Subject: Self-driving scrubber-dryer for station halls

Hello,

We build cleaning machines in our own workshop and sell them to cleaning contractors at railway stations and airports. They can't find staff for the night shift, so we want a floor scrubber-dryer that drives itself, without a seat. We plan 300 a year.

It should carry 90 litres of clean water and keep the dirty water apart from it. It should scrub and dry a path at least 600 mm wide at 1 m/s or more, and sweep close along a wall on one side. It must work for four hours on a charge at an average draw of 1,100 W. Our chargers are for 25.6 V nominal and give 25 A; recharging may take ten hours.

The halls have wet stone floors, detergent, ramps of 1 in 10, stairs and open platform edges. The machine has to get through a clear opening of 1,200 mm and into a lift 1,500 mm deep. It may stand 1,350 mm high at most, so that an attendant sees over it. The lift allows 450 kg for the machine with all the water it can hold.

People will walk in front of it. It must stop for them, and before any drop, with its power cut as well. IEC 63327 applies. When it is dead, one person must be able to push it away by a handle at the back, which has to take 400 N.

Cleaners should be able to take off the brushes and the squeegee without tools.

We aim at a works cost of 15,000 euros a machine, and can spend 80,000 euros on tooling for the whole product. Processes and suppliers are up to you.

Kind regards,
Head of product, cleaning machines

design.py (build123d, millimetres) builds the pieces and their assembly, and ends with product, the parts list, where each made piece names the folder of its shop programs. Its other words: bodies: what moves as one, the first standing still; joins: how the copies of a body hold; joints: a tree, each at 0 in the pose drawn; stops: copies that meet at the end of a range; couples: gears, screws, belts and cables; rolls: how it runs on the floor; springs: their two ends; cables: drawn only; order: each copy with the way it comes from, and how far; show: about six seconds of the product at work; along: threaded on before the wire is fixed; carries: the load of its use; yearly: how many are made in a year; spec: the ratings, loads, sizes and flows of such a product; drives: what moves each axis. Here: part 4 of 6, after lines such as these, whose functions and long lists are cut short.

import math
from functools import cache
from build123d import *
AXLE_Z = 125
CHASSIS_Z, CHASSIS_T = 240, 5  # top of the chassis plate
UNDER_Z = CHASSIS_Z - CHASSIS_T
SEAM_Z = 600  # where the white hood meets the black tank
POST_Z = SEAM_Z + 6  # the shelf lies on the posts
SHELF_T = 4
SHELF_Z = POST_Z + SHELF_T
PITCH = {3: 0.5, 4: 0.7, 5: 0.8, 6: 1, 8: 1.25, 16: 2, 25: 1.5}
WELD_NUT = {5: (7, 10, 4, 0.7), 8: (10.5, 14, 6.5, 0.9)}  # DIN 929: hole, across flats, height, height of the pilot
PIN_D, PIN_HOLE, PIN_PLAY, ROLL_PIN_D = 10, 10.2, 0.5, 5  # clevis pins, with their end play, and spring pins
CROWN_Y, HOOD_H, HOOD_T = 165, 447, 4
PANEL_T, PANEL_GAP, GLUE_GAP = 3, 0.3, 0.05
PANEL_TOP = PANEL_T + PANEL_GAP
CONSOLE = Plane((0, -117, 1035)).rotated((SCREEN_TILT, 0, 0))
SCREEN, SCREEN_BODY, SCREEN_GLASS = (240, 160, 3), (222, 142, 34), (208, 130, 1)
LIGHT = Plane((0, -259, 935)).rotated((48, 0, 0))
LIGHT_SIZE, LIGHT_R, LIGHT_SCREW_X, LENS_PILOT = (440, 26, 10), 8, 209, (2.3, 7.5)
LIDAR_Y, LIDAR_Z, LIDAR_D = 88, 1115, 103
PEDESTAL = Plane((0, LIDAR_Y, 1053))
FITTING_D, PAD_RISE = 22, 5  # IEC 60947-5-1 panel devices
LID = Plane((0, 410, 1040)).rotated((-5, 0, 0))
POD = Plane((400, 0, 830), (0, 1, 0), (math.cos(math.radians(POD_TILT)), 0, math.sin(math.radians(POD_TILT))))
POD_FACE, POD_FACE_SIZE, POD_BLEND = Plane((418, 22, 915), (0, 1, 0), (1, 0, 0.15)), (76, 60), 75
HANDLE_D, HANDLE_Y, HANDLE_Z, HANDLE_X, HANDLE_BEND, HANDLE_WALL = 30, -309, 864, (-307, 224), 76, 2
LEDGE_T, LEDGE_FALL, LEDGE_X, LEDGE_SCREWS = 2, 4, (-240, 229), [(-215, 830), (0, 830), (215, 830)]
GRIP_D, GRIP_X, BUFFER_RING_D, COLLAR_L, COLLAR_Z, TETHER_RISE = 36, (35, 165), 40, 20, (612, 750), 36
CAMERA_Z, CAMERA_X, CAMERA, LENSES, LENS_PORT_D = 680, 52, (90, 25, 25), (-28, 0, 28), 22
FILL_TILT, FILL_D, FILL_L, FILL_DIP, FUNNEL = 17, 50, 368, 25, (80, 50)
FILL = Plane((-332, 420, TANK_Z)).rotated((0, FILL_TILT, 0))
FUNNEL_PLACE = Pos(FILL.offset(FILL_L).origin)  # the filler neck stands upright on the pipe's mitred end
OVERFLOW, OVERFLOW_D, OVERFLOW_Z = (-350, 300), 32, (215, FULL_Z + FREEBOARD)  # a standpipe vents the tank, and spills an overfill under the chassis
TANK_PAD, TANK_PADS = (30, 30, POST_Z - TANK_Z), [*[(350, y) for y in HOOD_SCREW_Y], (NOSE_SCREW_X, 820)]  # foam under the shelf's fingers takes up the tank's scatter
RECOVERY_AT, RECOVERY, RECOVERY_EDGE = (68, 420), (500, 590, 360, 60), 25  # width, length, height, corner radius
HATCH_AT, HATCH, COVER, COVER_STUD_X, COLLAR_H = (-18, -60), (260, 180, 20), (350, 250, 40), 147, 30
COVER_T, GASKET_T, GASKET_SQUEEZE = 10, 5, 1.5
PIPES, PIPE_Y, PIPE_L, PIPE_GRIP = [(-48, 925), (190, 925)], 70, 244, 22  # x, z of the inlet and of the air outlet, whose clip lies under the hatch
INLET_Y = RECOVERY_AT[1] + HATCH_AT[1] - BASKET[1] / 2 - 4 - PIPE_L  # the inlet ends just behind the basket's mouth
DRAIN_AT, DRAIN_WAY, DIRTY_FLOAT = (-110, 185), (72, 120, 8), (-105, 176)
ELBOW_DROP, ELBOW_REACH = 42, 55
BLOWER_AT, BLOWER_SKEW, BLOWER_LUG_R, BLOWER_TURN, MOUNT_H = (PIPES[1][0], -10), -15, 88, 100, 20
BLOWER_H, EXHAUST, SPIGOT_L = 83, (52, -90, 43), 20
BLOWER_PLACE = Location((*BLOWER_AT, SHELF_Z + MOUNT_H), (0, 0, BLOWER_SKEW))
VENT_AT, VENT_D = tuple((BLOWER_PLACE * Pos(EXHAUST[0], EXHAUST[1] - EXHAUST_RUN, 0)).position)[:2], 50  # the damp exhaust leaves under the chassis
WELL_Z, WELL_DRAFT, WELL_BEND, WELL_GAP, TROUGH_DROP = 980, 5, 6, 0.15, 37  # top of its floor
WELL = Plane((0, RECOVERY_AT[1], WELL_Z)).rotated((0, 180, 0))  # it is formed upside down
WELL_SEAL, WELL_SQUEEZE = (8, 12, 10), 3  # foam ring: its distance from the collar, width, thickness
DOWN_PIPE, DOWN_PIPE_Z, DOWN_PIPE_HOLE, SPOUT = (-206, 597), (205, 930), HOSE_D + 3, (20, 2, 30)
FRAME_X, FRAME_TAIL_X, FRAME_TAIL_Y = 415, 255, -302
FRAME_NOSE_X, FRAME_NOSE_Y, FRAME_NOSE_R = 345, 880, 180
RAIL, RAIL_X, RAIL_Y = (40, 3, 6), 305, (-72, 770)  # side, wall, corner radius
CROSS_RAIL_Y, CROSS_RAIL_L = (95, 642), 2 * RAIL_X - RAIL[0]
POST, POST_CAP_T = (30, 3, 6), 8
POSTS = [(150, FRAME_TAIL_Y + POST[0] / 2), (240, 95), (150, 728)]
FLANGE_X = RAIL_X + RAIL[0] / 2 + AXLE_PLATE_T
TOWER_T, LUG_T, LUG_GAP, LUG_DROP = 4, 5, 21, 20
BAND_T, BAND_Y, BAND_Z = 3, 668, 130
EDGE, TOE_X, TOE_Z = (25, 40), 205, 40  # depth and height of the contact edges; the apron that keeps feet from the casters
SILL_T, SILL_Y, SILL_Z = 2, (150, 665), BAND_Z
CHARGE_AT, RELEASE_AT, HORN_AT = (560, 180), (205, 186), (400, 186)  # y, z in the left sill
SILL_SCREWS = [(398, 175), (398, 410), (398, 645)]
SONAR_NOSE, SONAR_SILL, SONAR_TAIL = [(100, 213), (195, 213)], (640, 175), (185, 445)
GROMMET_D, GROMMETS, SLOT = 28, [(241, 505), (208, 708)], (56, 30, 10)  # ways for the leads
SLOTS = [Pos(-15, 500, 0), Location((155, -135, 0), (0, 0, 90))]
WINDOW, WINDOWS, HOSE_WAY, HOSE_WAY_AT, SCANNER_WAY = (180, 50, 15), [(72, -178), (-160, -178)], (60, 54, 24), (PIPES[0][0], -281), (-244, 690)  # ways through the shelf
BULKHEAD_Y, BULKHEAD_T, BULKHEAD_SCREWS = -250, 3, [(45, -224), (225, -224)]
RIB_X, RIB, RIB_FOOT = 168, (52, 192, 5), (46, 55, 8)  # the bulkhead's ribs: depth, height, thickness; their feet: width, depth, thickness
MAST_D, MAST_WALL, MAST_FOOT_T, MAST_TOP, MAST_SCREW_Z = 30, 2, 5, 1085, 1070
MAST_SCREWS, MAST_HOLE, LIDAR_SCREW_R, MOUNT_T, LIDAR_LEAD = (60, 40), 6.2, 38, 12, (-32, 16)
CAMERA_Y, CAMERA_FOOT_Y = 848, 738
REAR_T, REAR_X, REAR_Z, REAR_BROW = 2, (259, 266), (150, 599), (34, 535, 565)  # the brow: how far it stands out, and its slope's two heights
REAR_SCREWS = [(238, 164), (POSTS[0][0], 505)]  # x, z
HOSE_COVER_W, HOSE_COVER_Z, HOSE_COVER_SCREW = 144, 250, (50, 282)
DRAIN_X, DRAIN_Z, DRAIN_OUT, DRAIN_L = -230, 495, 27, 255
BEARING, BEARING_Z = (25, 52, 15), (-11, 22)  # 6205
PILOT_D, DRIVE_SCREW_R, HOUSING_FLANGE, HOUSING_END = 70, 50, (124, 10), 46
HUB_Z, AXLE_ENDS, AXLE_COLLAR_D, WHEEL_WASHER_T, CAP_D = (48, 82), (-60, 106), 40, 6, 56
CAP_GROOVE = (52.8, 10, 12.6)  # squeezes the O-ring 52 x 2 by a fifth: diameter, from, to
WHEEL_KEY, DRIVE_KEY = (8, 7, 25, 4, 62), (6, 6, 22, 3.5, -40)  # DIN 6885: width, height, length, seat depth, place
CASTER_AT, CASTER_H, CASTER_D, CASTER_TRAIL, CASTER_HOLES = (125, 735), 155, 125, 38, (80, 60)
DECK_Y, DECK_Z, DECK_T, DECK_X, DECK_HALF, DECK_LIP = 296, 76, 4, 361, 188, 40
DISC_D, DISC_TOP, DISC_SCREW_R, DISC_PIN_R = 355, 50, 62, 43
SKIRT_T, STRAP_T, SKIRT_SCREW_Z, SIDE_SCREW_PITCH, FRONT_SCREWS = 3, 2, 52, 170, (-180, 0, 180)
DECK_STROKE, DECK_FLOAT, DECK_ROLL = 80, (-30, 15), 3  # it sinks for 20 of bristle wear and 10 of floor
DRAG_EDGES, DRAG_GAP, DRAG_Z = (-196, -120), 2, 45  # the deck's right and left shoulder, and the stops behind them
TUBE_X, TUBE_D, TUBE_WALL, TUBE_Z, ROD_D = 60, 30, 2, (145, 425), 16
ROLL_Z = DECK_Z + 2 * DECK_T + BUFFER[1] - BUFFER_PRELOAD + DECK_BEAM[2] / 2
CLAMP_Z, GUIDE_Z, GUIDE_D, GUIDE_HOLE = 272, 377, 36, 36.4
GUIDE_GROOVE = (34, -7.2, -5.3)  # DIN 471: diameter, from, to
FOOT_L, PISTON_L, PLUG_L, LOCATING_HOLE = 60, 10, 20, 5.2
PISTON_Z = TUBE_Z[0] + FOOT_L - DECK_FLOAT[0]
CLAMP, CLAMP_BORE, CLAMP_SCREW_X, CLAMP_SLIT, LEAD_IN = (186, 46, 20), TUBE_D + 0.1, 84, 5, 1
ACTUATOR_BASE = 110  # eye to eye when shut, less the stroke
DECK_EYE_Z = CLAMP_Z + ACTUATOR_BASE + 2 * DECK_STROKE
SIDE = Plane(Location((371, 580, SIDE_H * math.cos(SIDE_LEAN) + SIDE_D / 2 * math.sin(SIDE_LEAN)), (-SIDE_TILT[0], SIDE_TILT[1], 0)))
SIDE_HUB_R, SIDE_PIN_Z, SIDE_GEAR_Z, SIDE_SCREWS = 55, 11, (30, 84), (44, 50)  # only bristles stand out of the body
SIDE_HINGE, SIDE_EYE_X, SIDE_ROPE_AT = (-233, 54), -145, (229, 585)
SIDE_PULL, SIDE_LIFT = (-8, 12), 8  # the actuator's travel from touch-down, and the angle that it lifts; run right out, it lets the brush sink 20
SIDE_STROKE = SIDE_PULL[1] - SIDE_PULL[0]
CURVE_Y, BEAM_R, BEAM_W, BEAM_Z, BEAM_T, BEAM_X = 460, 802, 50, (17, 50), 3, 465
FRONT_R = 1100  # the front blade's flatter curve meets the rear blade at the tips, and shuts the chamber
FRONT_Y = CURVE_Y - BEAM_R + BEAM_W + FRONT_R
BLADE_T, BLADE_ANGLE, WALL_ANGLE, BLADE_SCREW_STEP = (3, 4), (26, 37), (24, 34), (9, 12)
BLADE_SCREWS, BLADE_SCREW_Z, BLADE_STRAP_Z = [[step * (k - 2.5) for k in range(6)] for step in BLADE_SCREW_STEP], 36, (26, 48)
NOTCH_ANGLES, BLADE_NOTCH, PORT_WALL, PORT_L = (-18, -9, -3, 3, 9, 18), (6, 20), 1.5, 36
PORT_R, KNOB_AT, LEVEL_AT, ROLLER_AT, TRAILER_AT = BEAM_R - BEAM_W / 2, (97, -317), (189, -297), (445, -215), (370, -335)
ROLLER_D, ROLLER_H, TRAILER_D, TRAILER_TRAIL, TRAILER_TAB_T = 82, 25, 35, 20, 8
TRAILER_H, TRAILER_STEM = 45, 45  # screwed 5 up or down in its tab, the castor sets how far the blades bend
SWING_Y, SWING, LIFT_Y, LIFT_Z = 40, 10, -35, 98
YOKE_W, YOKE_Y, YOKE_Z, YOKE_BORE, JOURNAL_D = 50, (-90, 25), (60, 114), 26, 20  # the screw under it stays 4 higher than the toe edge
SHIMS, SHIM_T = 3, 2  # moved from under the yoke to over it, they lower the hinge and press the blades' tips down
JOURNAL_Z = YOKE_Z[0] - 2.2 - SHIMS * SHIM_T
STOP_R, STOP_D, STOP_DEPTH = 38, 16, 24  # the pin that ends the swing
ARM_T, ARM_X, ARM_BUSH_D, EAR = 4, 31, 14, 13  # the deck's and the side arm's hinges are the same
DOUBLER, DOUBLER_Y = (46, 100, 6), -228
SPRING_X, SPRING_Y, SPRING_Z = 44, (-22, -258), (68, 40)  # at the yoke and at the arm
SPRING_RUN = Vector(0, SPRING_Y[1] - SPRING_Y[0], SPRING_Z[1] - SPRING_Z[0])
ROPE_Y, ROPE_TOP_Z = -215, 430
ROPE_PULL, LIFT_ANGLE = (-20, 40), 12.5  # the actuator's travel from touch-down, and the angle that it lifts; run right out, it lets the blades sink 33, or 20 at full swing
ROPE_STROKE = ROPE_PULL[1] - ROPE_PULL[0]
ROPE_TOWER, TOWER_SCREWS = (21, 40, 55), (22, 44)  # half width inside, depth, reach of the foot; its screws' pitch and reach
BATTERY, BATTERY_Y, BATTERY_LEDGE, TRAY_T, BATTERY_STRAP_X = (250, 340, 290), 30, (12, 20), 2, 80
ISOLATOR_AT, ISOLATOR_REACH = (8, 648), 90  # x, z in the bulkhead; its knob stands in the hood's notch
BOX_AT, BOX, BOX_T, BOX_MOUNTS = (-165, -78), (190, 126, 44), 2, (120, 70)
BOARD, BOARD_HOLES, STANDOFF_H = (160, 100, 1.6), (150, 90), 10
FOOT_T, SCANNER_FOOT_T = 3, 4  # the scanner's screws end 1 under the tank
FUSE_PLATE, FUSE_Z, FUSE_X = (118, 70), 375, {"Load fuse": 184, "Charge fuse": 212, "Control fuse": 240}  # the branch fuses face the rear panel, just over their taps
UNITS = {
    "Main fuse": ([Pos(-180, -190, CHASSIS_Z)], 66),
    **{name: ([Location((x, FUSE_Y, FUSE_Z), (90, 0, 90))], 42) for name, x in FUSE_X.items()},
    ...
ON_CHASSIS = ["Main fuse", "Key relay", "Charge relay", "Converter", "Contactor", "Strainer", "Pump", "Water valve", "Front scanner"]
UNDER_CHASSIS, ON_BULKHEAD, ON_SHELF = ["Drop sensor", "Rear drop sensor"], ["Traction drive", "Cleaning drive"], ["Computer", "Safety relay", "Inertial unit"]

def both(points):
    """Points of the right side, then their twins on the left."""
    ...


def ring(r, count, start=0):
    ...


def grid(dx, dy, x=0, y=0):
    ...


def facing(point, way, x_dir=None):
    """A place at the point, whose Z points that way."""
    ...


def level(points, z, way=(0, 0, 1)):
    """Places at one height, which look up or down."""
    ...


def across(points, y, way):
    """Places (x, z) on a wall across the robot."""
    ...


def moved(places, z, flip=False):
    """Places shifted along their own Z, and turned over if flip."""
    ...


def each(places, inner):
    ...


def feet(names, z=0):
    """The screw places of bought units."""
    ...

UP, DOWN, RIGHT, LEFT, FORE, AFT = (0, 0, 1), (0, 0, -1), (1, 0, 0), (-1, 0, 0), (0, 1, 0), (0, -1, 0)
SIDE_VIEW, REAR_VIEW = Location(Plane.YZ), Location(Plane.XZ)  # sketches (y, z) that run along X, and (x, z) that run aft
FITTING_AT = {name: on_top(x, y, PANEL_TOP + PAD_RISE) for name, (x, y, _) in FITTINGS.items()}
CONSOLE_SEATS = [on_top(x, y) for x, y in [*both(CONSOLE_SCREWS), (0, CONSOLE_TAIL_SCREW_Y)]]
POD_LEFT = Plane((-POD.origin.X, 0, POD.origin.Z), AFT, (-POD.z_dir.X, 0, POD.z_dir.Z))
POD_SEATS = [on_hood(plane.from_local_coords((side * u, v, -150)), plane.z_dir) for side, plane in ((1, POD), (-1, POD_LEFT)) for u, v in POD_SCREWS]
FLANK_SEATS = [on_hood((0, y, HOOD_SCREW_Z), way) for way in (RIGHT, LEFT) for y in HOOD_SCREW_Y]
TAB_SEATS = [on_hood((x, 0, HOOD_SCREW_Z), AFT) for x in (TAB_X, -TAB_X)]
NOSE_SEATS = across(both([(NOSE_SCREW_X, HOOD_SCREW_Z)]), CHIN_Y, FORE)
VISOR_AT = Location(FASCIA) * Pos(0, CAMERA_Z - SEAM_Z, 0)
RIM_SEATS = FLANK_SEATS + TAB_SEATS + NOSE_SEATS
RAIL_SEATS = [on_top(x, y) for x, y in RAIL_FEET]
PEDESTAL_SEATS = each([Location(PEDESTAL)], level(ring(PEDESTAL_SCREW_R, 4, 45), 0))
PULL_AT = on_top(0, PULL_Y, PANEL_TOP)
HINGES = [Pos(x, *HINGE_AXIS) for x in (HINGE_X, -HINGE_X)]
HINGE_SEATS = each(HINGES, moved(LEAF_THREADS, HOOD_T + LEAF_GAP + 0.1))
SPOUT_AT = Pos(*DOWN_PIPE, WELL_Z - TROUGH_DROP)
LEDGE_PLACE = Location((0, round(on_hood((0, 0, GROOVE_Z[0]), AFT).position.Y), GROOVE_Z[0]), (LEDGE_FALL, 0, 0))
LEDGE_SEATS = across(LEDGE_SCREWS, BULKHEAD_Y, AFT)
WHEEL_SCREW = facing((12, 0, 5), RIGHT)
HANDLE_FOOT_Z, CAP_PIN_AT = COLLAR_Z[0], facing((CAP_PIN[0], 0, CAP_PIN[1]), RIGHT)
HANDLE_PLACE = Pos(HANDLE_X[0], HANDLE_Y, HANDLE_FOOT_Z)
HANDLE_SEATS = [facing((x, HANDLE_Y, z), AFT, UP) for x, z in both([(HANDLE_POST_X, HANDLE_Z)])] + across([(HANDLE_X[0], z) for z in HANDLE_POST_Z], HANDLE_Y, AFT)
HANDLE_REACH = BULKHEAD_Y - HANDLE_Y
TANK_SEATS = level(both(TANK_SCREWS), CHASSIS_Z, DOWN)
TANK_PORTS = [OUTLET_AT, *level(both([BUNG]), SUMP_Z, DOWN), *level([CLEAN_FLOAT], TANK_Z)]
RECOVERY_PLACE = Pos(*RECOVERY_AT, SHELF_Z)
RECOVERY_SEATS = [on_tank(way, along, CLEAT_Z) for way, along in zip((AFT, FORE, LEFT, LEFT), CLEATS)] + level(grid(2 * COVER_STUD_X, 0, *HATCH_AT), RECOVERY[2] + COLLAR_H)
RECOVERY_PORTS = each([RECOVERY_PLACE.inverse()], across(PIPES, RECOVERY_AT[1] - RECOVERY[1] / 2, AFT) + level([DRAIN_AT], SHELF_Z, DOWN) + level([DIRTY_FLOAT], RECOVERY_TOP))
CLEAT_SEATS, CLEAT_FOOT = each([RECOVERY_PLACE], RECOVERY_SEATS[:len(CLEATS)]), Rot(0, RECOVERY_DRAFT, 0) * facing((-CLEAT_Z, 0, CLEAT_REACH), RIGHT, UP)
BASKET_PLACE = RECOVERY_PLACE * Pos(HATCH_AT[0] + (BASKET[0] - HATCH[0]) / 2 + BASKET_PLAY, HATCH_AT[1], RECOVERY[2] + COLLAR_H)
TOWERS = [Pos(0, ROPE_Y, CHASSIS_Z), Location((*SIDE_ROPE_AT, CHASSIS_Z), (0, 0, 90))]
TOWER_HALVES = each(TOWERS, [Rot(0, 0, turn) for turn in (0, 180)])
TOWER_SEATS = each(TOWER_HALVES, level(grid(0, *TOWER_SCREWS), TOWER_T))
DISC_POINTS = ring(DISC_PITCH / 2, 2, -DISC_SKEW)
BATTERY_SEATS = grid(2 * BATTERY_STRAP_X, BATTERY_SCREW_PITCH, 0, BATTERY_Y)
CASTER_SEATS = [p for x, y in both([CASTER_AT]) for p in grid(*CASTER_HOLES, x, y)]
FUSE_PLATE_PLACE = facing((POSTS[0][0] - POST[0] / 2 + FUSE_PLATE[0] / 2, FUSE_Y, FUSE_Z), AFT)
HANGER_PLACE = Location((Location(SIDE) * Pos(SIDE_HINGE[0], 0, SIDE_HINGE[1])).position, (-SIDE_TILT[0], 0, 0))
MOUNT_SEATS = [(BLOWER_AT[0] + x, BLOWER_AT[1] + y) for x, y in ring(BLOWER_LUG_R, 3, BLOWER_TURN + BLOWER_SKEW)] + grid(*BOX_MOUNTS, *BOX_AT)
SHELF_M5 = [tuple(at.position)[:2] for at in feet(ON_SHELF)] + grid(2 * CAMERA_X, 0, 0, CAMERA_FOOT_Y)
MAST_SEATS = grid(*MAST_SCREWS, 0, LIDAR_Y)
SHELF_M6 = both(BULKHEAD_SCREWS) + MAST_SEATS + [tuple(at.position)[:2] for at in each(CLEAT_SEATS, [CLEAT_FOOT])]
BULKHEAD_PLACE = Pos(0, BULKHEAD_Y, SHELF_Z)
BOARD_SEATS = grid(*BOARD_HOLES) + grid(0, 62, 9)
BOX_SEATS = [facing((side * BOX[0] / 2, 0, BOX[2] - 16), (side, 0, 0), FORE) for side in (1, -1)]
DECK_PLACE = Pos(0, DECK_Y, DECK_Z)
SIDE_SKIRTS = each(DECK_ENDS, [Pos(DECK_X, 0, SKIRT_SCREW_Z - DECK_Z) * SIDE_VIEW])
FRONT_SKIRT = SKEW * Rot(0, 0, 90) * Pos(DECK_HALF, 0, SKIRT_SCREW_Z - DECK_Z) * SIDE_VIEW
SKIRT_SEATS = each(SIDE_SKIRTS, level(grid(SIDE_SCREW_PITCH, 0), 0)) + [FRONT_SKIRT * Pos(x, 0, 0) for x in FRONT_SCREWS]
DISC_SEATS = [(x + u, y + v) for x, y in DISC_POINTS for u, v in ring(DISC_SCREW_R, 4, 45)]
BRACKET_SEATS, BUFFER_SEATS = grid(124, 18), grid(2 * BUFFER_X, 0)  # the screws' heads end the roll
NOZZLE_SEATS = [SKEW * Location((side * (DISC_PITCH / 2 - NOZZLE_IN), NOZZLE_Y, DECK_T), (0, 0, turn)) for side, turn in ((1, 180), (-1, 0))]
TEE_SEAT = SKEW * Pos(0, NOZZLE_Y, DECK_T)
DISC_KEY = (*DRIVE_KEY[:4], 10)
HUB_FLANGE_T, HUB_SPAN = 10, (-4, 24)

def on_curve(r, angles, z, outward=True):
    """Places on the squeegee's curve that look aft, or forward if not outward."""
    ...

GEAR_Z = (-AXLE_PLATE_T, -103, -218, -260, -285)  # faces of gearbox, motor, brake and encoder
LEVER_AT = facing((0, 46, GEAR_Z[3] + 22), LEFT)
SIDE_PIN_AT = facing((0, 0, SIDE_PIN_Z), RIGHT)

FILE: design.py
# ================================================================ where every copy stands
WHEELS = [facing((side * FLANGE_X, 0, AXLE_Z), (side, 0, 0), (0, side, 0)) for side in (1, -1)]
CASTERS, TRAILERS = level(both([CASTER_AT]), CASTER_H), level(both([TRAILER_AT]), TRAILER_H)
ROLLERS = level(both([ROLLER_AT]), BEAM_Z[1] + TRAILER_TAB_T + WELD_NUT[8][2])
DISCS, TUBES = each([Pos(0, DECK_Y, 0)], level(DISC_POINTS, DISC_TOP)), level(both([(TUBE_X, DECK_Y)]), 0)
DECK_EYE, ROPE_EYES = Pos(0, DECK_Y, DECK_EYE_Z), moved(TOWERS, ROPE_TOP_Z - CHASSIS_Z)
ROD_EYES = [eye * Location((0, 0, -ACTUATOR_BASE - 2 * (up - out) - out), (0, 0, 90)) for eye, (out, up) in zip(ROPE_EYES, (ROPE_PULL, SIDE_PULL))]
ARM_PIVOT, DECK_PIVOT, SIDE_PIVOT = facing((0, LIFT_Y, LIFT_Z), RIGHT), facing((0, DECK_Y, ROLL_Z), FORE), HANGER_PLACE * REAR_VIEW
PIVOT_BUSHES = level([(0, 0)], ARM_X - ARM_T, DOWN) + level([(0, 0)], ARM_T - ARM_X)
CURVE, FRONT_CURVE, YOKE, REAR = Pos(0, CURVE_Y, 0), Pos(0, FRONT_Y, 0), Pos(0, SWING_Y, 0), FRAME_TAIL_Y - REAR_T
KNOBS = level(both([KNOB_AT]), BEAM_Z[1])
HATCH_PLACE = RECOVERY_PLACE * Pos(*HATCH_AT, RECOVERY[2] + COLLAR_H)
COVER_Z = GASKET_T - GASKET_SQUEEZE
STUDS = each([RECOVERY_PLACE], RECOVERY_SEATS[4:])
BOX_PLACE, LIDAR = Pos(*BOX_AT, SHELF_Z + MOUNT_H), Pos(0, LIDAR_Y, LIDAR_Z)
CAMERAS = across(both([(CAMERA_X, CAMERA_Z)]), CAMERA_Y, FORE)
SCREEN_CLAMPS = each([Location(CONSOLE)], level(grid(75, 0), -SCREEN_BODY[2] - STRAP_T))
DRAIN, DRAIN_HOSE = facing((DRAIN_X, REAR, DRAIN_Z), AFT), facing((DRAIN_X, REAR - DRAIN_OUT, DRAIN_Z - 25), DOWN)
DRAIN_CUFFS = [facing((DRAIN_AT[0], DRAIN_AT[1] - ELBOW_REACH, SHELF_Z - ELBOW_DROP), AFT), facing((DRAIN_X, REAR + 40, DRAIN_Z), FORE)]
EXHAUST_AT = BLOWER_PLACE * facing((EXHAUST[0], EXHAUST[1] + SPIGOT_L, EXHAUST[2]), AFT)
ISOLATOR = across([ISOLATOR_AT], BULKHEAD_Y + BULKHEAD_T, AFT)
CHARGE, RELEASE, HORN = (facing((-FRAME_X - BAND_T, *at), LEFT) for at in (CHARGE_AT, RELEASE_AT, HORN_AT))
LUG_X = LUG_GAP / 2 + LUG_T


def on_beam(point):
    """A place on top of the squeegee and its twin, with their Y toward the centre of its curve."""
    return [Location((x, y, BEAM_Z[1]), (0, 0, math.degrees(math.atan2(x, CURVE_Y - y)))) for x, y in both([point])]


AT = {
    # frame
    "Chassis": [Pos(0, 0, CHASSIS_Z)],
    "Rail": across(both([(RAIL_X, UNDER_Z - RAIL[0] / 2)]), RAIL_Y[0], FORE),
    "Cross rail": [facing((-CROSS_RAIL_L / 2, y, UNDER_Z - RAIL[0] / 2), RIGHT) for y in CROSS_RAIL_Y],
    "Axle plate": WHEELS,
    "Caster bridge": [Pos(0, CASTER_AT[1], CASTER_H)],
    "Caster weld nut": level(CASTER_SEATS, CASTER_H + CHASSIS_T),
    "Swing post": moved([YOKE], JOURNAL_Z),
    "Post gusset": [SIDE_VIEW],
    "Stop plate": moved([YOKE], YOKE_Z[1] + 5),
    "Drag stop": level([(side * RAIL_X, DECK_Y + edge - DRAG_GAP - POST[0] / 2) for side, edge in zip((1, -1), DRAG_EDGES)], DRAG_Z),
    "Side hanger": [HANGER_PLACE],
    "Deck tower": [Location((0, DECK_Y, CHASSIS_Z), (0, 0, turn)) for turn in (0, 180)],
    "Guide plate": [Pos(0, DECK_Y, GUIDE_Z)],
    "Rope tower": TOWER_HALVES,
    "Tower screw": TOWER_SEATS,
    "Tower pin": each(ROPE_EYES, [Pos(ROPE_TOWER[0] + TOWER_T, 0, 0) * SIDE_VIEW]),
    "Lug": each([DECK_EYE], [Pos(x, 0, 0) * SIDE_VIEW for x, _ in grid(LUG_GAP + LUG_T, 0)]),
    "Post": level(both(POSTS), CHASSIS_Z),
    "Post cap": level(both(POSTS), POST_Z),
    "Fuse plate": [FUSE_PLATE_PLACE],
    "Rivet nut": across(both(REAR_SCREWS[1:]), FRAME_TAIL_Y, AFT),
    "Bumper band": [Pos(0, BAND_Y, BAND_Z)],
    "Bumper edge": [Pos(0, BAND_Y, BAND_Z)],
    "Toe edge": [Pos(0, FRAME_NOSE_Y + BAND_T, TOE_Z)],
    "Right sill": [Pos(FRAME_X + BAND_T, 0, UNDER_Z)],
    "Left sill": [Pos(-FRAME_X - BAND_T, 0, UNDER_Z)],
    "Sill edge": [Location((side * (FRAME_X + BAND_T), sum(SILL_Y) / 2, SILL_Z), (0, 0, -90 * side)) for side in (1, -1)],
    "Sill screw": level(both(SILL_SCREWS), UNDER_Z - SILL_T, DOWN),
    "Chassis grommet": level(both(GROMMETS), UNDER_Z),
    "Slot grommet": moved(SLOTS, UNDER_Z),
    "Vent grommet": level([VENT_AT], UNDER_Z),
    # rear wheels
    **dict.fromkeys(["Traction gearbox", "Traction output", "Traction motor", "Traction brake", "Release switch", "Traction encoder", "Bearing housing", "Axle", "Wheel hub", "Tyre"], WHEELS),
    "Bearing outer ring": each(WHEELS, [Pos(0, 0, z) for z in BEARING_Z]),
    "Bearing inner ring": each(WHEELS, [Pos(0, 0, z) for z in BEARING_Z]),
    "Axle seal": moved(WHEELS, HOUSING_END - 8),
    "Axle circlip": moved(WHEELS, BEARING_Z[0] - 1.2),
    "Drive key": moved(WHEELS, DRIVE_KEY[4]),
    "Wheel key": moved(WHEELS, WHEEL_KEY[4]),
    "Housing screw": each(WHEELS, level(ring(DRIVE_SCREW_R, 4, 45), HOUSING_FLANGE[1])),
    "Wheel washer": moved(WHEELS, HUB_Z[1]),
    "Wheel nut": moved(WHEELS, HUB_Z[1] + WHEEL_WASHER_T),
    "Hub cap": moved(WHEELS, HUB_Z[1]),
    "Cap ring": moved(WHEELS, HUB_Z[1] + sum(CAP_GROOVE[1:]) / 2),
    "Brake lever": each(WHEELS, [LEVER_AT]),
    **dict.fromkeys(["Release body", "Release handle"], [RELEASE]),
    # front casters
    "Caster plate": CASTERS,
    "Caster fork": CASTERS,
    "Caster wheel": each(CASTERS, [Pos(0, -CASTER_TRAIL, CASTER_D / 2 - CASTER_H) * SIDE_VIEW]),
    "Caster screw": level(CASTER_SEATS, CASTER_H - 4, DOWN),
    # deck lift
    "Guide bush": moved(TUBES, CHASSIS_Z) + moved(TUBES, GUIDE_Z),
    "Deck actuator": [DECK_EYE],
    "Deck actuator rod": [Pos(0, DECK_Y, CLAMP_Z)],
    "Clamp plate": [Location((0, DECK_Y, CLAMP_Z), (0, 180, 0))],
    "Locating screw": across(both([(TUBE_X, CLAMP_Z)]), DECK_Y + CLAMP[1] / 2, FORE),
    "Clamp screw": across(both([(CLAMP_SCREW_X, CLAMP_Z)]), DECK_Y + CLAMP[1] / 2, FORE),
    "Clamp pin": across([(0, CLAMP_Z)], DECK_Y + CLAMP[1] / 2, FORE),
    "Eye pin": [DECK_EYE * Pos(LUG_X, 0, 0) * SIDE_VIEW],
    "Spring tube": moved(TUBES, TUBE_Z[0]),
    "Tube foot": moved(TUBES, TUBE_Z[0]),
    "Tube plug": moved(TUBES, TUBE_Z[1]),
    "Plug pin": each(TUBES, [facing((0, 0, TUBE_Z[1] - PLUG_L / 2), FORE)]),
    "Spring rod": moved(TUBES, ROLL_Z),
    "Deck spring": moved(TUBES, PISTON_Z + PISTON_L),
    "Deck beam": [Pos(0, DECK_Y, ROLL_Z)],
    "Rod pin": each(TUBES, [facing((0, 0, ROLL_Z), FORE)]),
    "Deck pin": moved([DECK_PIVOT], ARM_X + PIN_PLAY),
    # deck
    "Deck": [DECK_PLACE],
    "Deck bracket": moved([DECK_PLACE], DECK_T),
    "Bracket screw": each([DECK_PLACE], level(BRACKET_SEATS, 2 * DECK_T)),
    "Bracket nut": each([DECK_PLACE], level(BRACKET_SEATS + BUFFER_SEATS, 0, DOWN)),
    "Deck bush": each([DECK_PIVOT], PIVOT_BUSHES),
    "Deck buffer": each([DECK_PLACE], level(BUFFER_SEATS, 2 * DECK_T)),
    "Disc motor": moved(DISCS, DECK_Z + DECK_T - DISC_TOP),
    "Disc motor screw": each([DECK_PLACE], level(DISC_SEATS, 0, DOWN)),
    **dict.fromkeys(["Disc shaft", "Brush hub", "Scrub disc", "Keeper ring"], DISCS),
    "Disc key": moved(DISCS, DISC_KEY[4]),
    "Hub washer": moved(DISCS, HUB_SPAN[0], True),
    "Hub screw": moved(DISCS, HUB_SPAN[0] - 3, True),
    "Drive pin": each(DISCS, level(ring(DISC_PIN_R, 3), HUB_FLANGE_T - 20)),
    "Magnet": each(DISCS, level(ring(DISC_PIN_R, 6, 30), 0)),
    "Side blade": each([DECK_PLACE], SIDE_SKIRTS),
    "Side strap": each([DECK_PLACE], moved(SIDE_SKIRTS, SKIRT_T)),
    "Splash skirt": [DECK_PLACE * FRONT_SKIRT],
    "Skirt strap": moved([DECK_PLACE * FRONT_SKIRT], SKIRT_T),
    "Skirt screw": each([DECK_PLACE], moved(SKIRT_SEATS, SKIRT_T + STRAP_T)),
    "Skirt nut": each([DECK_PLACE], moved(SKIRT_SEATS, -DECK_T, True)),
    "Nozzle": each([DECK_PLACE], NOZZLE_SEATS),
    "Feed tee": [DECK_PLACE * TEE_SEAT],
    "Nozzle nut": each([DECK_PLACE], moved([*NOZZLE_SEATS, TEE_SEAT], -DECK_T, True)),
    # side brush
    **dict.fromkeys(["Side arm", "Side motor", "Side shaft", "Side brush"], [Location(SIDE)]),
    "Side bush": each([SIDE_PIVOT], PIVOT_BUSHES),
    "Side pin": moved([SIDE_PIVOT], ARM_X + PIN_PLAY),
    "Side eye bolt": [Location(SIDE) * Pos(SIDE_EYE_X, 0, SIDE_GEAR_Z[0])],
    "Side nut": [Location(SIDE) * facing((SIDE_EYE_X, 0, SIDE_GEAR_Z[0] - ARM_T), DOWN)],
    "Side motor screw": each([Location(SIDE)], level(grid(*SIDE_SCREWS), SIDE_GEAR_Z[0] - ARM_T, DOWN)),
    "Side brush pin": each([Location(SIDE)], moved([SIDE_PIN_AT], 17)),
    "Side actuator": ROPE_EYES[1:],
    "Side actuator rod": ROD_EYES[1:],
    # squeegee linkage
    "Yoke": [YOKE],
    "Yoke bush": moved([YOKE], YOKE_Z[1]) + moved([YOKE], YOKE_Z[0], True),
    "Yoke shim": [YOKE * Pos(0, 0, JOURNAL_Z + k * SHIM_T) for k in range(SHIMS)],
    "Yoke washer": moved([YOKE], JOURNAL_Z, True),
    "Yoke screw": moved([YOKE], JOURNAL_Z - 3, True),
    "Roll barrel": [facing(ARM_PIVOT.position, FORE)],
    "Stop pin": [YOKE * Pos(0, -STOP_R, YOKE_Z[1])],
    "Spring peg": [facing((side * SPRING_X, SPRING_Y[0], SPRING_Z[0]), (side, 0, 0)) for side in (1, -1)],
    "Squeegee arm": [Location()],
    "Arm doubler": [Pos(0, DOUBLER_Y, BEAM_Z[1])],
    "Arm bush": each([ARM_PIVOT], PIVOT_BUSHES),
    "Arm pin": moved([ARM_PIVOT], ARM_X + PIN_PLAY),
    "Arm spring": moved([facing(at, SPRING_RUN) for at in both([(SPRING_X, SPRING_Y[0], SPRING_Z[0])])], 4.04),
    "Spring post": level(both([(SPRING_X, SPRING_Y[1])]), BEAM_Z[1], DOWN),
    "Eye bolt": [Pos(0, ROPE_Y, BEAM_Z[1] + ARM_T)],
    "Arm nut": level([(0, ROPE_Y)], BEAM_Z[1] - DOUBLER[2], DOWN) + level(both([(SPRING_X, SPRING_Y[1])]), BEAM_Z[1] + ARM_T),
    "Squeegee actuator": ROPE_EYES[:1],
    "Squeegee actuator rod": ROD_EYES[:1],
    # squeegee
    "Squeegee plate": moved([CURVE], BEAM_Z[1]),
    **dict.fromkeys(["Front wall", "Front blade", "Front strap"], [FRONT_CURVE]),
    **dict.fromkeys(["Rear wall", "Rear blade", "Rear strap"], [CURVE]),
    "Squeegee end": on_beam(ROLLER_AT),
    "Suction port": [CURVE * Pos(0, -PORT_R, BEAM_Z[1])],
    "Front blade screw": each([FRONT_CURVE], on_curve(FRONT_R - BLADE_T[0] - STRAP_T - 0.02, BLADE_SCREWS[0], BLADE_SCREW_Z, False)),
    "Rear blade screw": each([CURVE], on_curve(BEAM_R + BLADE_T[1] + STRAP_T, BLADE_SCREWS[1], BLADE_SCREW_Z)),
    "Blade weld nut": each([FRONT_CURVE], on_curve(FRONT_R + BEAM_T, BLADE_SCREWS[0], BLADE_SCREW_Z)) + each([CURVE], on_curve(BEAM_R - BEAM_T - 0.02, BLADE_SCREWS[1], BLADE_SCREW_Z, False)),
    "Beam stud": KNOBS,
    "Beam knob": moved(KNOBS, ARM_T),
    "Level": level(both([LEVEL_AT]), BEAM_Z[1]),
    "Roller": moved(ROLLERS, 0.2),
    "Roller screw": moved(ROLLERS, ROLLER_H),
    "Roller weld nut": moved(ROLLERS, -WELD_NUT[8][2]),
    "Caster tab": on_beam(TRAILER_AT),
    "Trailer stem": TRAILERS,
    "Trailer fork": TRAILERS,
    "Trailer wheel": each(TRAILERS, [Pos(0, -TRAILER_TRAIL, TRAILER_D / 2 - TRAILER_H) * SIDE_VIEW]),
    "Trailer nut": level(both([TRAILER_AT]), BEAM_Z[1] + TRAILER_TAB_T),
    "Trailer knob": moved(TRAILERS, TRAILER_STEM - 20),
    # battery and switchgear
    "Battery tray": [Pos(0, BATTERY_Y, CHASSIS_Z)],
    "Battery": [Pos(0, BATTERY_Y, CHASSIS_Z + TRAY_T)],
    "Battery strap": [Location((x, y, CHASSIS_Z + TRAY_T), (0, 0, 180 * (y > BATTERY_Y))) for x, y in BATTERY_SEATS],
    "Battery screw": level(BATTERY_SEATS, CHASSIS_Z + 2 * TRAY_T),
    **{name: places for name, (places, _) in UNITS.items()},
    "Bay screw": feet(ON_CHASSIS[:-1], FOOT_T) + feet(["Front scanner"], SCANNER_FOOT_T),
    "Fuse screw": feet(FUSE_X, FOOT_T),
    "Sensor screw": feet(UNDER_CHASSIS, FOOT_T),
    "Bumper sonar": across(both(SONAR_NOSE), FRAME_NOSE_Y + BAND_T, FORE),
    "Sill sonar": [facing((side * (FRAME_X + BAND_T), *SONAR_SILL), (side, 0, 0)) for side in (1, -1)],
    "Charging socket": [CHARGE],
    "Horn": [HORN],
    "Socket nut": moved([CHARGE, RELEASE, HORN], -SILL_T, True),
    "Isolator": ISOLATOR,
    "Isolator nut": moved(ISOLATOR, BULKHEAD_T),
    "Isolator knob": moved(ISOLATOR, ISOLATOR_REACH),
    # clean tank
    "Clean tank": [Location()],
    "Tank insert": TANK_SEATS,
    "Tank screw": moved(TANK_SEATS, CHASSIS_T),
    "Water tap": TANK_PORTS[:1],
    "Drain bung": TANK_PORTS[1:3],
    "Clean float switch": TANK_PORTS[3:],
    "Fill pipe": [Location(FILL)],
    "Fill funnel": [FUNNEL_PLACE],
    "Fill cap": moved([FUNNEL_PLACE], FUNNEL[1]),
    "Overflow pipe": level([OVERFLOW], OVERFLOW_Z[0]),
    # shelf and what stands on it
    "Shelf": [Pos(0, 0, POST_Z)],
    "Shelf screw": level(both(POSTS[1:]), SHELF_Z),
    "Rib screw": level(both(POSTS[:1]), SHELF_Z + RIB_FOOT[2]),
    "Shelf nut M5": level(SHELF_M5, POST_Z, DOWN) + moved(RIM_SEATS, -HOOD_T - PANEL_GAP - SHELF_T, True),
    "Shelf nut M6": level(SHELF_M6, POST_Z, DOWN),
    "Window grommet": level(WINDOWS, POST_Z),
    "Hose grommet": level([HOSE_WAY_AT], POST_Z),
    "Shelf grommet": level([SCANNER_WAY], POST_Z),
    "Tank pad": level(both(TANK_PADS), POST_Z, DOWN),
    "Bulkhead": [BULKHEAD_PLACE],
    "Rib foot": level(both([(POSTS[0][0], BULKHEAD_Y)]), SHELF_Z),
    "Bulkhead rib": each(level(both([(RIB_X, BULKHEAD_Y)]), SHELF_Z + RIB_FOOT[2]), [SIDE_VIEW]),
    "Bulkhead nut": moved(feet(ON_BULKHEAD) + LEDGE_SEATS, -BULKHEAD_T, True),
    "Mast washer": level(MAST_SEATS, SHELF_Z + MAST_FOOT_T),
    "Mast foot screw": level(MAST_SEATS, SHELF_Z + MAST_FOOT_T + 3),
    "Bulkhead screw": level(SHELF_M6[:4], SHELF_Z + BULKHEAD_T),
    "Unit screw": feet(ON_BULKHEAD + ON_SHELF, FOOT_T) + level(SHELF_M5[-2:], SHELF_Z + FOOT_T),
    "Mast foot": [Pos(0, LIDAR_Y, SHELF_Z)],
    "Mast": [Pos(0, LIDAR_Y, MAST_TOP)],
    "Camera bracket": [Pos(0, CAMERA_Y, SHELF_Z)],
    "Depth camera": CAMERAS,
    "Camera screw": each(CAMERAS, level(grid(45, 0), -FOOT_T, DOWN)),

    "Rubber mount": level(MOUNT_SEATS, SHELF_Z),
    "Lower mount screw": level(MOUNT_SEATS, POST_Z, DOWN),
    "Upper mount screw": level(MOUNT_SEATS[:3], SHELF_Z + MOUNT_H + FOOT_T) + level(MOUNT_SEATS[3:], SHELF_Z + MOUNT_H + BOX_T),
    "Controller box": [BOX_PLACE],
    "Controller cover": [BOX_PLACE],
    "Box nut": each([BOX_PLACE], moved(BOX_SEATS, -BOX_T, True)),
    "Box screw": each([BOX_PLACE], moved(BOX_SEATS, BOX_T + 0.1)),
    "Standoff": each([BOX_PLACE], level(BOARD_SEATS, 0)),
    "Controller board": moved([BOX_PLACE], STANDOFF_H),
    "Board screw": each([BOX_PLACE], level(BOARD_SEATS, STANDOFF_H + BOARD[2])),
    "Blower": [BLOWER_PLACE],
    "Exhaust elbow": [EXHAUST_AT],
    "Muffler": level([VENT_AT], 0),
    "Air elbow": level([BLOWER_AT], SHELF_Z + MOUNT_H + BLOWER_H),
    "Hose clamp": [BLOWER_PLACE * Pos(0, 0, BLOWER_H + 8), facing((PIPES[1][0], PIPE_Y + 6, PIPES[1][1]), FORE), DRAIN_HOSE * Pos(0, 0, 10),
                   facing((PIPES[1][0], PIPE_Y + PIPE_L - 20, PIPES[1][1]), FORE, LEFT), *moved(DRAIN_CUFFS, -17), EXHAUST_AT * Pos(0, 0, 5), Pos(*VENT_AT, SHELF_Z - SPIGOT_L + 3)],
    "Hose cuff": [CURVE * Pos(0, -PORT_R, BEAM_Z[1] + PORT_L), *across(PIPES[:1], INLET_Y, AFT), *DRAIN_CUFFS],
    # recovery tank
    "Recovery tank": [RECOVERY_PLACE],
    "Recovery insert": each([RECOVERY_PLACE], RECOVERY_SEATS),
    "Tank cleat": CLEAT_SEATS,
    "Recovery screw": moved(CLEAT_SEATS, FOOT_T),
    "Cleat screw": each(CLEAT_SEATS, moved([CLEAT_FOOT], FOOT_T)),
    "Tank pipe": across(PIPES[:1], INLET_Y, FORE) + across(PIPES[1:], PIPE_Y, FORE),
    "Debris basket": [BASKET_PLACE],
    "Float cage": [Pos(PIPES[1][0], PIPE_Y + PIPE_L + 38, PIPES[1][1])],
    "Float ball": [Pos(PIPES[1][0], PIPE_Y + PIPE_L + 38, PIPES[1][1] - 97)],
    "Tank elbow": [RECOVERY_PLACE * RECOVERY_PORTS[2] * Rot(0, 0, 180)],
    "Dirty float switch": [RECOVERY_PLACE * RECOVERY_PORTS[3]],
    "Tank gasket": [HATCH_PLACE],
    "Tank cover": moved([HATCH_PLACE], COVER_Z),
    "Cover stud": moved(STUDS, 28),
    "Cover knob": moved(STUDS, COVER_Z + COVER_T),
    # rear panel
    "Rear panel": [Pos(0, FRAME_TAIL_Y, 0)],
    "Rear screw": across(both(REAR_SCREWS[:1]), REAR, AFT),
    "Post screw": across(both(REAR_SCREWS[1:]), REAR, AFT),
    "Rear sonar": across(both([SONAR_TAIL]), REAR, AFT),
    "Hose cover": [Pos(0, REAR, HOSE_COVER_Z)],
    "Hose cover screw": across(both([HOSE_COVER_SCREW]), REAR - REAR_T, AFT),
    "Hose cover nut": across(both([HOSE_COVER_SCREW]), FRAME_TAIL_Y, FORE),
    "Drain elbow": [DRAIN],
    "Drain lever": [Pos(DRAIN_X, REAR - DRAIN_OUT, DRAIN_Z)],
    "Drain nut": moved([DRAIN], -REAR_T, True),
    "Drain hose": [DRAIN_HOSE],
    "Drain cap": moved([DRAIN_HOSE], DRAIN_L),
    # hood
    "Hood": [Pos(0, 0, SEAM_Z)],
    "Hood insert": moved(CONSOLE_SEATS + POD_SEATS, -0.05),
    "Well": [Location(WELL)],
    "Well spout": [SPOUT_AT],
    "Well seal": moved([HATCH_PLACE], -COLLAR_H - WELL_SQUEEZE),
    "Neck grommet": level([tuple(FUNNEL_PLACE.position)[:2]], WELL_Z - PANEL_T),
    "Down pipe": level([DOWN_PIPE], DOWN_PIPE_Z[0]),
    "Upper pipe grommet": level([DOWN_PIPE], POST_Z),
    "Lower pipe grommet": level([DOWN_PIPE], UNDER_Z),
    "Visor": [VISOR_AT],
    "Groove ledge": [LEDGE_PLACE],
    "Ledge screw": moved(LEDGE_SEATS, LEDGE_T),
    "Notch liner": [Pos(0, 0, SEAM_Z)],
    "Hood tab": moved(TAB_SEATS, 0.05),
    "Tab screw": moved(TAB_SEATS, 7.05),
    "Flank screw": moved(FLANK_SEATS, PANEL_TOP),
    "Nose screw": NOSE_SEATS,
    "Right pod": [Location(POD)],
    "Left pod": [Location(POD_LEFT)],
    "Pod screw": moved(POD_SEATS, PANEL_TOP),
    "Side radar": moved([facing((side * POD_FACE.origin.X, *tuple(POD_FACE.origin)[1:]), (side * POD_FACE.z_dir.X, 0, POD_FACE.z_dir.Z)) for side in (1, -1)], -PANEL_T - 0.1, True),
    "Grab rail": moved(RAIL_SEATS[:1], 0.05),
    "Rail screw": moved(RAIL_SEATS, -HOOD_T - 0.05, True),
    "Handle": [HANDLE_PLACE],
    "Handle post": moved(HANDLE_SEATS, -HANDLE_REACH),
    "Handle screw": moved(HANDLE_SEATS, HANDLE_D / 2),
    "Handle grip": [facing((GRIP_X[0], HANDLE_Y, HANDLE_Z), RIGHT)],
    "Handle collar": [facing((HANDLE_X[0], HANDLE_Y, z + COLLAR_L), DOWN) for z in COLLAR_Z],
    "Handle cap": [facing((HANDLE_X[1], HANDLE_Y, HANDLE_Z), LEFT)],
    "Lid": [Location(LID)],
    "Lid pull": moved([PULL_AT], 0.05),
    "Fixed leaf": HINGES,
    "Lid leaf": HINGES,
    "Hinge screw": HINGE_SEATS,
    # console and lidar
    "Console": [Location(CONSOLE)],
    "Console screw": moved(CONSOLE_SEATS, PANEL_TOP),
    "Console insert": PEDESTAL_SEATS,
    "Screen": [Location(CONSOLE)],
    "Screen glass": moved([Location(CONSOLE)], SCREEN[2] - SCREEN_GLASS[2]),
    "Screen clamp": SCREEN_CLAMPS,
    "Screen screw": each(SCREEN_CLAMPS, level(grid(0, 75), 0, DOWN)),
    "Light lens": [Location(LIGHT)],
    "Light board": [Location(LIGHT)],
    "Light screw": each([Location(LIGHT)], level(grid(2 * LIGHT_SCREW_X, 0), -PANEL_T, DOWN)),
    "Stop button": [FITTING_AT["stop"]],
    "Key switch": [FITTING_AT["key"]],
    "Push button": [FITTING_AT["start"], FITTING_AT["pause"]],
    "Wheel encoder": [FITTING_AT["wheel"]],
    "Encoder shaft": [FITTING_AT["wheel"]],
    "Handwheel": moved([FITTING_AT["wheel"]], 14),
    "Handwheel screw": each(moved([FITTING_AT["wheel"]], 14), [WHEEL_SCREW]),
    "Handwheel insert": each(moved([FITTING_AT["wheel"]], 14), [WHEEL_SCREW]),
    "Crank knob": [FITTING_AT["wheel"] * Pos(0, -46, 38)],
    "Panel nut": moved(FITTING_AT.values(), -PANEL_T, True),
    "Lidar mount": [Pos(0, LIDAR_Y, MAST_TOP)],
    "Mast screw": [facing((MAST_D / 2, LIDAR_Y, MAST_SCREW_Z), RIGHT)],
    "Mast nut": [facing((-MAST_D / 2, LIDAR_Y, MAST_SCREW_Z), LEFT)],
    **dict.fromkeys(["Lidar base", "Lidar window", "Lidar cap"], [LIDAR]),
    "Lidar screw": each([LIDAR], level(ring(LIDAR_SCREW_R, 3, 90), -MOUNT_T, DOWN)),
    "Pedestal": [Location(PEDESTAL)],
    "Pedestal screw": moved(PEDESTAL_SEATS, PANEL_T),
}
PIN_GRIPS = {"Eye pin": 2 * LUG_X + PIN_PLAY, "Clamp pin": CLAMP[1] + PIN_PLAY, "Tower pin": 2 * (ROPE_TOWER[0] + TOWER_T) + PIN_PLAY,
             **dict.fromkeys(["Arm pin", "Deck pin", "Side pin"], 2 * (ARM_X + PIN_PLAY))}
AT["Cap pin"] = each(AT["Handle cap"], moved([CAP_PIN_AT], -0.5))
AT["Bush circlip"] = moved(AT["Guide bush"], GUIDE_GROOVE[1] + 0.1)
AT["Sonar nut"] = moved(AT["Bumper sonar"], -BAND_T, True) + moved(AT["Sill sonar"], -SILL_T, True) + moved(AT["Rear sonar"], -REAR_T, True)
AT["Pin clip"] = [at for name, grip in PIN_GRIPS.items() for at in moved(AT[name], -grip - 1.02)]

# ================================================================ what the pieces are
WHITE, BLACK, ORANGE = "#dcdcda plastic", "#1b1b1d plastic", "#f06a14 plastic"
STEEL, STAINLESS, SHEET_ALU, BAR_ALU, ACETAL = "mild steel S235", "stainless steel 304", "aluminium 5052-H32", "aluminium 6061-T6", "acetal (POM)"
MADE = {name: {"folder": name.lower().replace(" ", "_"), "material": material, "finish": finish} for material, finish, names in [
    ("ABS", WHITE, ["Hood", "Console", "Lid", "Right pod", "Left pod", "Pedestal", "Well", "Well spout"]),
    (SHEET_ALU, "#dcdcda paint", ["Groove ledge"]),
    ("PA12", WHITE, ["Hood tab", "Grab rail", "Notch liner"]),
    ("PA12", "#a4a6ac plastic", ["Handwheel"]),
    ("PA12", "#55575c plastic", ["Lid pull"]),
    ("acrylic", "#101418 plastic", ["Visor"]),  # black, but clear to infrared
    ("PC", "#dbe9ff plastic", ["Light lens"]),
    ("FR4", "green plastic", ["Light board", "Controller board"]),
    ("HDPE", BLACK, ["Clean tank", "Fill pipe", "Overflow pipe"]),
    ("HDPE", "#6c7178 plastic", ["Recovery tank", "Tank pipe", "Down pipe"]),
    ("PP", "#9aa0a6 plastic", ["Tank cover"]),
    ("foam", "black rubber", ["Tank gasket", "Well seal"]),
    (STEEL, "#1b1b1d paint", ["Chassis", "Rail", "Cross rail", "Axle plate", "Caster bridge", "Drag stop", "Side hanger", "Stop plate", "Deck tower", "Guide plate", "Rope tower", "Lug", "Post", "Post cap", "Post gusset", "Fuse plate", "Bumper band",
                              "Right sill", "Left sill", "Rear panel", "Hose cover", "Bulkhead", "Bulkhead rib", "Rib foot", "Mast foot", "Mast", "Handle", "Handle post"]),
    ("structural steel S355", "#1b1b1d paint", ["Side arm", "Squeegee arm", "Arm doubler"]),
    (STEEL, "zinc steel", ["Battery tray", "Battery strap", "Screen clamp", "Deck bracket", "Tank cleat"]),
    ("steel C45", "zinc steel", ["Axle"]),
    (SHEET_ALU, "#1b1b1d paint", ["Shelf", "Deck"]),
    (SHEET_ALU, "aluminium", ["Camera bracket", "Controller box", "Controller cover"]),
    (BAR_ALU, "aluminium", ["Bearing housing", "Brush hub", "Clamp plate", "Deck beam", "Yoke", "Lidar mount"]),
    ("aluminium A356", "#d4d4d2 paint", ["Wheel hub"]),
    ("rubber NR", "#8c8c8a rubber", ["Tyre"]),
    ("rubber NR", "#a82a38 rubber", ["Rear blade", "Front blade"]),
    ("rubber NR", "black rubber", ["Side blade", "Splash skirt"]),
    (STAINLESS, "stainless steel", ["Swing post", "Spring tube", "Spring rod", "Side strap", "Skirt strap", "Front strap", "Rear strap", "Deck spring", "Arm spring", "Debris basket"]),
    (STAINLESS, "#2a2b2e paint", ["Squeegee plate", "Front wall", "Rear wall", "Squeegee end", "Suction port", "Caster tab"]),
    ("phosphor bronze", "bronze", ["Tube foot", "Roll barrel"]),
    (ACETAL, "white plastic", ["Guide bush", "Yoke bush", "Arm bush", "Tube plug"]),
    (ACETAL, "#85868a plastic", ["Hub cap"]),
    (ACETAL, BLACK, ["Handle cap"]),
    (ACETAL, ORANGE, ["Roller"]),
] for name in names}
MADE["Deck bush"] = MADE["Side bush"] = MADE["Arm bush"]


def thread(place, d, z0, z1, male=False, pitch=None):
    return {"male": male, "d": d, "pitch": pitch or PITCH[d], "from": list((place * Pos(0, 0, z0)).position), "to": list((place * Pos(0, 0, z1)).position)}


def tapped_at(points, z, d, depth):
    return [thread(Pos(x, y, z), d, 0, depth) for x, y in points]


def stud(d, z0, z1, pitch=None):
    return [thread(Location(), d, z0, z1, True, pitch)]


def bought(name, finish, material, grams, threads=(), **words):
    return {"bought": name, "finish": finish, "material": material, "grams": grams, **({"threads": list(threads)} if threads else {}), **words}


# Screws in metal that have no locknut go in with medium threadlocker, which is not listed as a join
SCREWS = {name: size for size, names in {
    "ISO4762 M3x6": ["Camera screw", "Sensor screw"], "ISO7380 M3x6": ["Board screw"], "ISO4026 M4x8": ["Handwheel screw"], "ISO4762 M4x20": ["Lidar screw"],
    "ISO7380 M4x6": ["Sill screw"], "ISO7380 M4x8": ["Console screw", "Pod screw", "Pedestal screw", "Screen screw", "Box screw"], "ISO7380 M4x10": ["Hinge screw"],
    "ISO4762 M5x8": ["Bay screw", "Tower screw", "Fuse screw"], "ISO4762 M5x10": ["Unit screw", "Battery screw", "Locating screw"], "ISO7380 M5x8": ["Rear screw", "Hose cover screw", "Ledge screw"],
    "ISO7380 M5x12": ["Skirt screw", "Nose screw", "Front blade screw"], "ISO7380 M5x14": ["Rear blade screw"], "ISO7380 M5x16": ["Flank screw", "Post screw"], "ISO7380 M5x20": ["Tab screw"],
    "ISO7380 M6x10": ["Lower mount screw", "Upper mount screw"], "ISO4762 M6x12": ["Bracket screw", "Side motor screw", "Bulkhead screw", "Cleat screw"], "ISO4762 M6x16": ["Mast foot screw"], "ISO4762 M6x40": ["Clamp screw", "Mast screw"],
    "ISO7380 M6x40": ["Handle screw"], "ISO7380 M8x12": ["Shelf screw"], "ISO4762 M8x16": ["Tank screw", "Recovery screw", "Disc motor screw", "Caster screw"], "ISO7380 M8x16": ["Hub screw", "Yoke screw"],
    "ISO4762 M8x20": ["Rib screw"], "ISO4762 M8x30": ["Housing screw"], "TAPPING 2.9x9.5": ["Light screw"], "TAPPING 4.2x16": ["Rail screw"],
}.items() for name in names}
STANDARD = {**SCREWS, **{name: size for size, names in {
    "BEARING 6205": ["Bearing outer ring", "Bearing inner ring"], "ISO7040 M6": ["Arm nut", "Side nut", "Mast nut"],
    "ISO4032 M8": ["Trailer nut"], "CLINCH M4": ["Box nut"], "CLINCH M5": ["Shelf nut M5", "Skirt nut", "Hose cover nut", "Bulkhead nut"], "CLINCH M6": ["Shelf nut M6", "Bracket nut"],
    "INSERT M4x4": ["Hood insert", "Console insert", "Handwheel insert"], "STANDOFF M3x10": ["Standoff"], "DIN6799 8": ["Pin clip"], "MAGNET 12x3": ["Magnet"],
    "ORING 52x2": ["Cap ring"], "ROD M8x40": ["Cover stud"],
}.items() for name in names}}
# With the contactors open, the brakes alone, 2 N m on each motor's shaft, stop the full machine and hold it on its steepest ramp
TRACTION = "brushless traction gear motor 24 V 400 W 3000 rpm, planetary gearbox 30:1, output 30 N m rated, spring-applied brake for 60 N m at the output with hand release and release monitoring switch, 1024-line encoder"
DISC_MOTOR, SIDE_MOTOR = "brush gear motor 24 V 450 W, 16:1, 180 rpm, IP65", "worm gear motor 24 V 60 W, 30:1, 100 rpm, IP65"
DECK_ACTUATOR, ROPE_ACTUATOR, SIDE_ACTUATOR = (
    f"self-locking linear actuator 24 V {newtons} N, {stroke} mm, end switches, potentiometer, IP65" for newtons, stroke in ((750, DECK_STROKE), (500, ROPE_STROKE), (500, SIDE_STROKE)))
PULL_HANDLE, MAIN_SWITCH, DRAIN_VALVE = "key-locked T pull handle M22 for two Bowden cables", "panel battery isolator switch 200 A with stud covers and push-on knob", "bulkhead angle ball valve 38 mm, M40"
CASTER, TRAILER = "swivel castor 125 mm, 150 kg, plate 80 x 60", "swivel castor 35 mm with stem M8x45"
LIDAR_UNIT, TOUCHSCREEN, HINGE = "16-line lidar 12 V 9 W", "touchscreen 9.6 inch 12 V 8 W", "concealed gooseneck torque hinge 1.5 N m"
ENCODER, SHUT_OFF, SONAR = "panel rotary encoder with detents, 22 mm", "ball float shut-off, 38 mm", "ultrasonic sensor M18x1, 5 V, addressable, RS-485"
SCRUB_BRUSH, HERE = "scrub brush 355 mm, nylon bristles, water gutter, steel keeper ring", [(0, 0)]
BOUGHT = {
    **{name: {"bought": size, **({"finish": "stainless steel"} if "7380" in size else {})} for name, size in STANDARD.items()},
    "Handle screw": {"bought": SCREWS["Handle screw"], "finish": "blackened steel"},
    "Traction gearbox": bought(TRACTION, "aluminium", "aluminium", 3200, tapped_at(ring(DRIVE_SCREW_R, 4, 45), GEAR_Z[0], 8, -15)),
    "Traction output": bought(TRACTION, "steel", "steel", 600),
    "Traction motor": bought(TRACTION, "black paint", "steel", 2800),
    "Traction brake": bought(TRACTION, "zinc steel", "steel", 1000),
    "Traction encoder": bought(TRACTION, BLACK, "ABS", 100),
    "Brake lever": bought(TRACTION, "zinc steel", "steel", 20),
    "Release switch": bought(TRACTION, "yellow plastic", "PA6", 15),
    "Release body": bought(PULL_HANDLE, "zinc steel", "steel", 90, stud(FITTING_D, 0, -14, 1.5)),
    "Release handle": bought(PULL_HANDLE, "#a01824 paint", "steel", 50),
    "Wheel nut": bought("locknut DIN 985 M16", "zinc steel", "steel", 34, tapped_at(HERE, 0, 16, 16)),
    "Axle seal": bought("radial shaft seal 40x52x7 NBR", "black rubber", "rubber NBR", 16),
    "Axle circlip": bought("circlip DIN 471 25x1.2", "blackened steel", "spring steel", 2, flexible=True),
    **dict.fromkeys(["Drive key", "Disc key"], bought("parallel key DIN 6885 A 6x6x22", "steel", "steel", 6)),
    "Wheel washer": bought("hardened shaft end washer 17x45x6", "blackened steel", "steel", 64),
    "Bush circlip": bought("circlip DIN 471 36x1.75", "stainless steel", "stainless spring steel 301", 5, flexible=True),
    "Wheel key": bought("parallel key DIN 6885 A 8x7x25", "steel", "steel", 10),
    "Caster plate": bought(CASTER, "zinc steel", "steel", 450),
    "Caster fork": bought(CASTER, "zinc steel", "steel", 450),
    "Caster wheel": bought(CASTER, "#8c8c8a plastic", "PA6", 500),
    "Caster weld nut": bought("weld nut DIN 929 M8", "steel", STEEL, 6, tapped_at(HERE, 0, 8, 6.5)),
    "Blade weld nut": bought("weld nut DIN 929 M5 A2", "stainless steel", STAINLESS, 2, tapped_at(HERE, 0, 5, 4)),
    "Rivet nut": bought("knurled blind rivet nut M5, flush head", "zinc steel", STEEL, 2, tapped_at(HERE, 0, 5, -14)),  # drawn without its bulge
    "Roller weld nut": bought("weld nut DIN 929 M8 A2", "stainless steel", STAINLESS, 6, tapped_at(HERE, 0, 8, 6.5)),
    "Beam stud": bought("weld stud M8x20 A2", "stainless steel", STAINLESS, 8, stud(8, 0, 20)),
    "Deck actuator": bought(DECK_ACTUATOR, "aluminium", "aluminium", 800),
    "Deck actuator rod": bought(DECK_ACTUATOR, "stainless steel", STAINLESS, 200),
    "Squeegee actuator": bought(ROPE_ACTUATOR, "aluminium", "aluminium", 750),
    "Squeegee actuator rod": bought(ROPE_ACTUATOR, "stainless steel", STAINLESS, 160),
    "Side actuator": bought(SIDE_ACTUATOR, "aluminium", "aluminium", 700),
    "Side actuator rod": bought(SIDE_ACTUATOR, "stainless steel", STAINLESS, 110),
    **{name: bought(f"grooved clevis pin 10x{grip:.0f} A2", "stainless steel", STAINLESS, round(0.62 * grip + 7)) for name, grip in PIN_GRIPS.items()},
    "Plug pin": bought("spring pin ISO 8752 5x32 A2", "stainless steel", STAINLESS, 3),
    "Rod pin": bought("spring pin ISO 8752 5x40 A2", "stainless steel", STAINLESS, 4),
    "Deck buffer": bought("rubber buffer 20x10 with stud M6x12", "black rubber", "rubber NR", 8, stud(6, 0, -12)),
    "Yoke shim": bought("shim washer DIN 988 20x28x2 A2", "stainless steel", STAINLESS, 5),
    "Cap pin": bought("spring pin ISO 8752 5x12 A2", "stainless steel", STAINLESS, 1),
    "Drive pin": bought("half-length grooved pin ISO 8745 8x20 A2", "stainless steel", STAINLESS, 8),
    "Side brush pin": bought("knurled thumb screw DIN 653 M5x30 A2 with locking patch", "stainless steel", STAINLESS, 14, stud(5, 0, -30)),
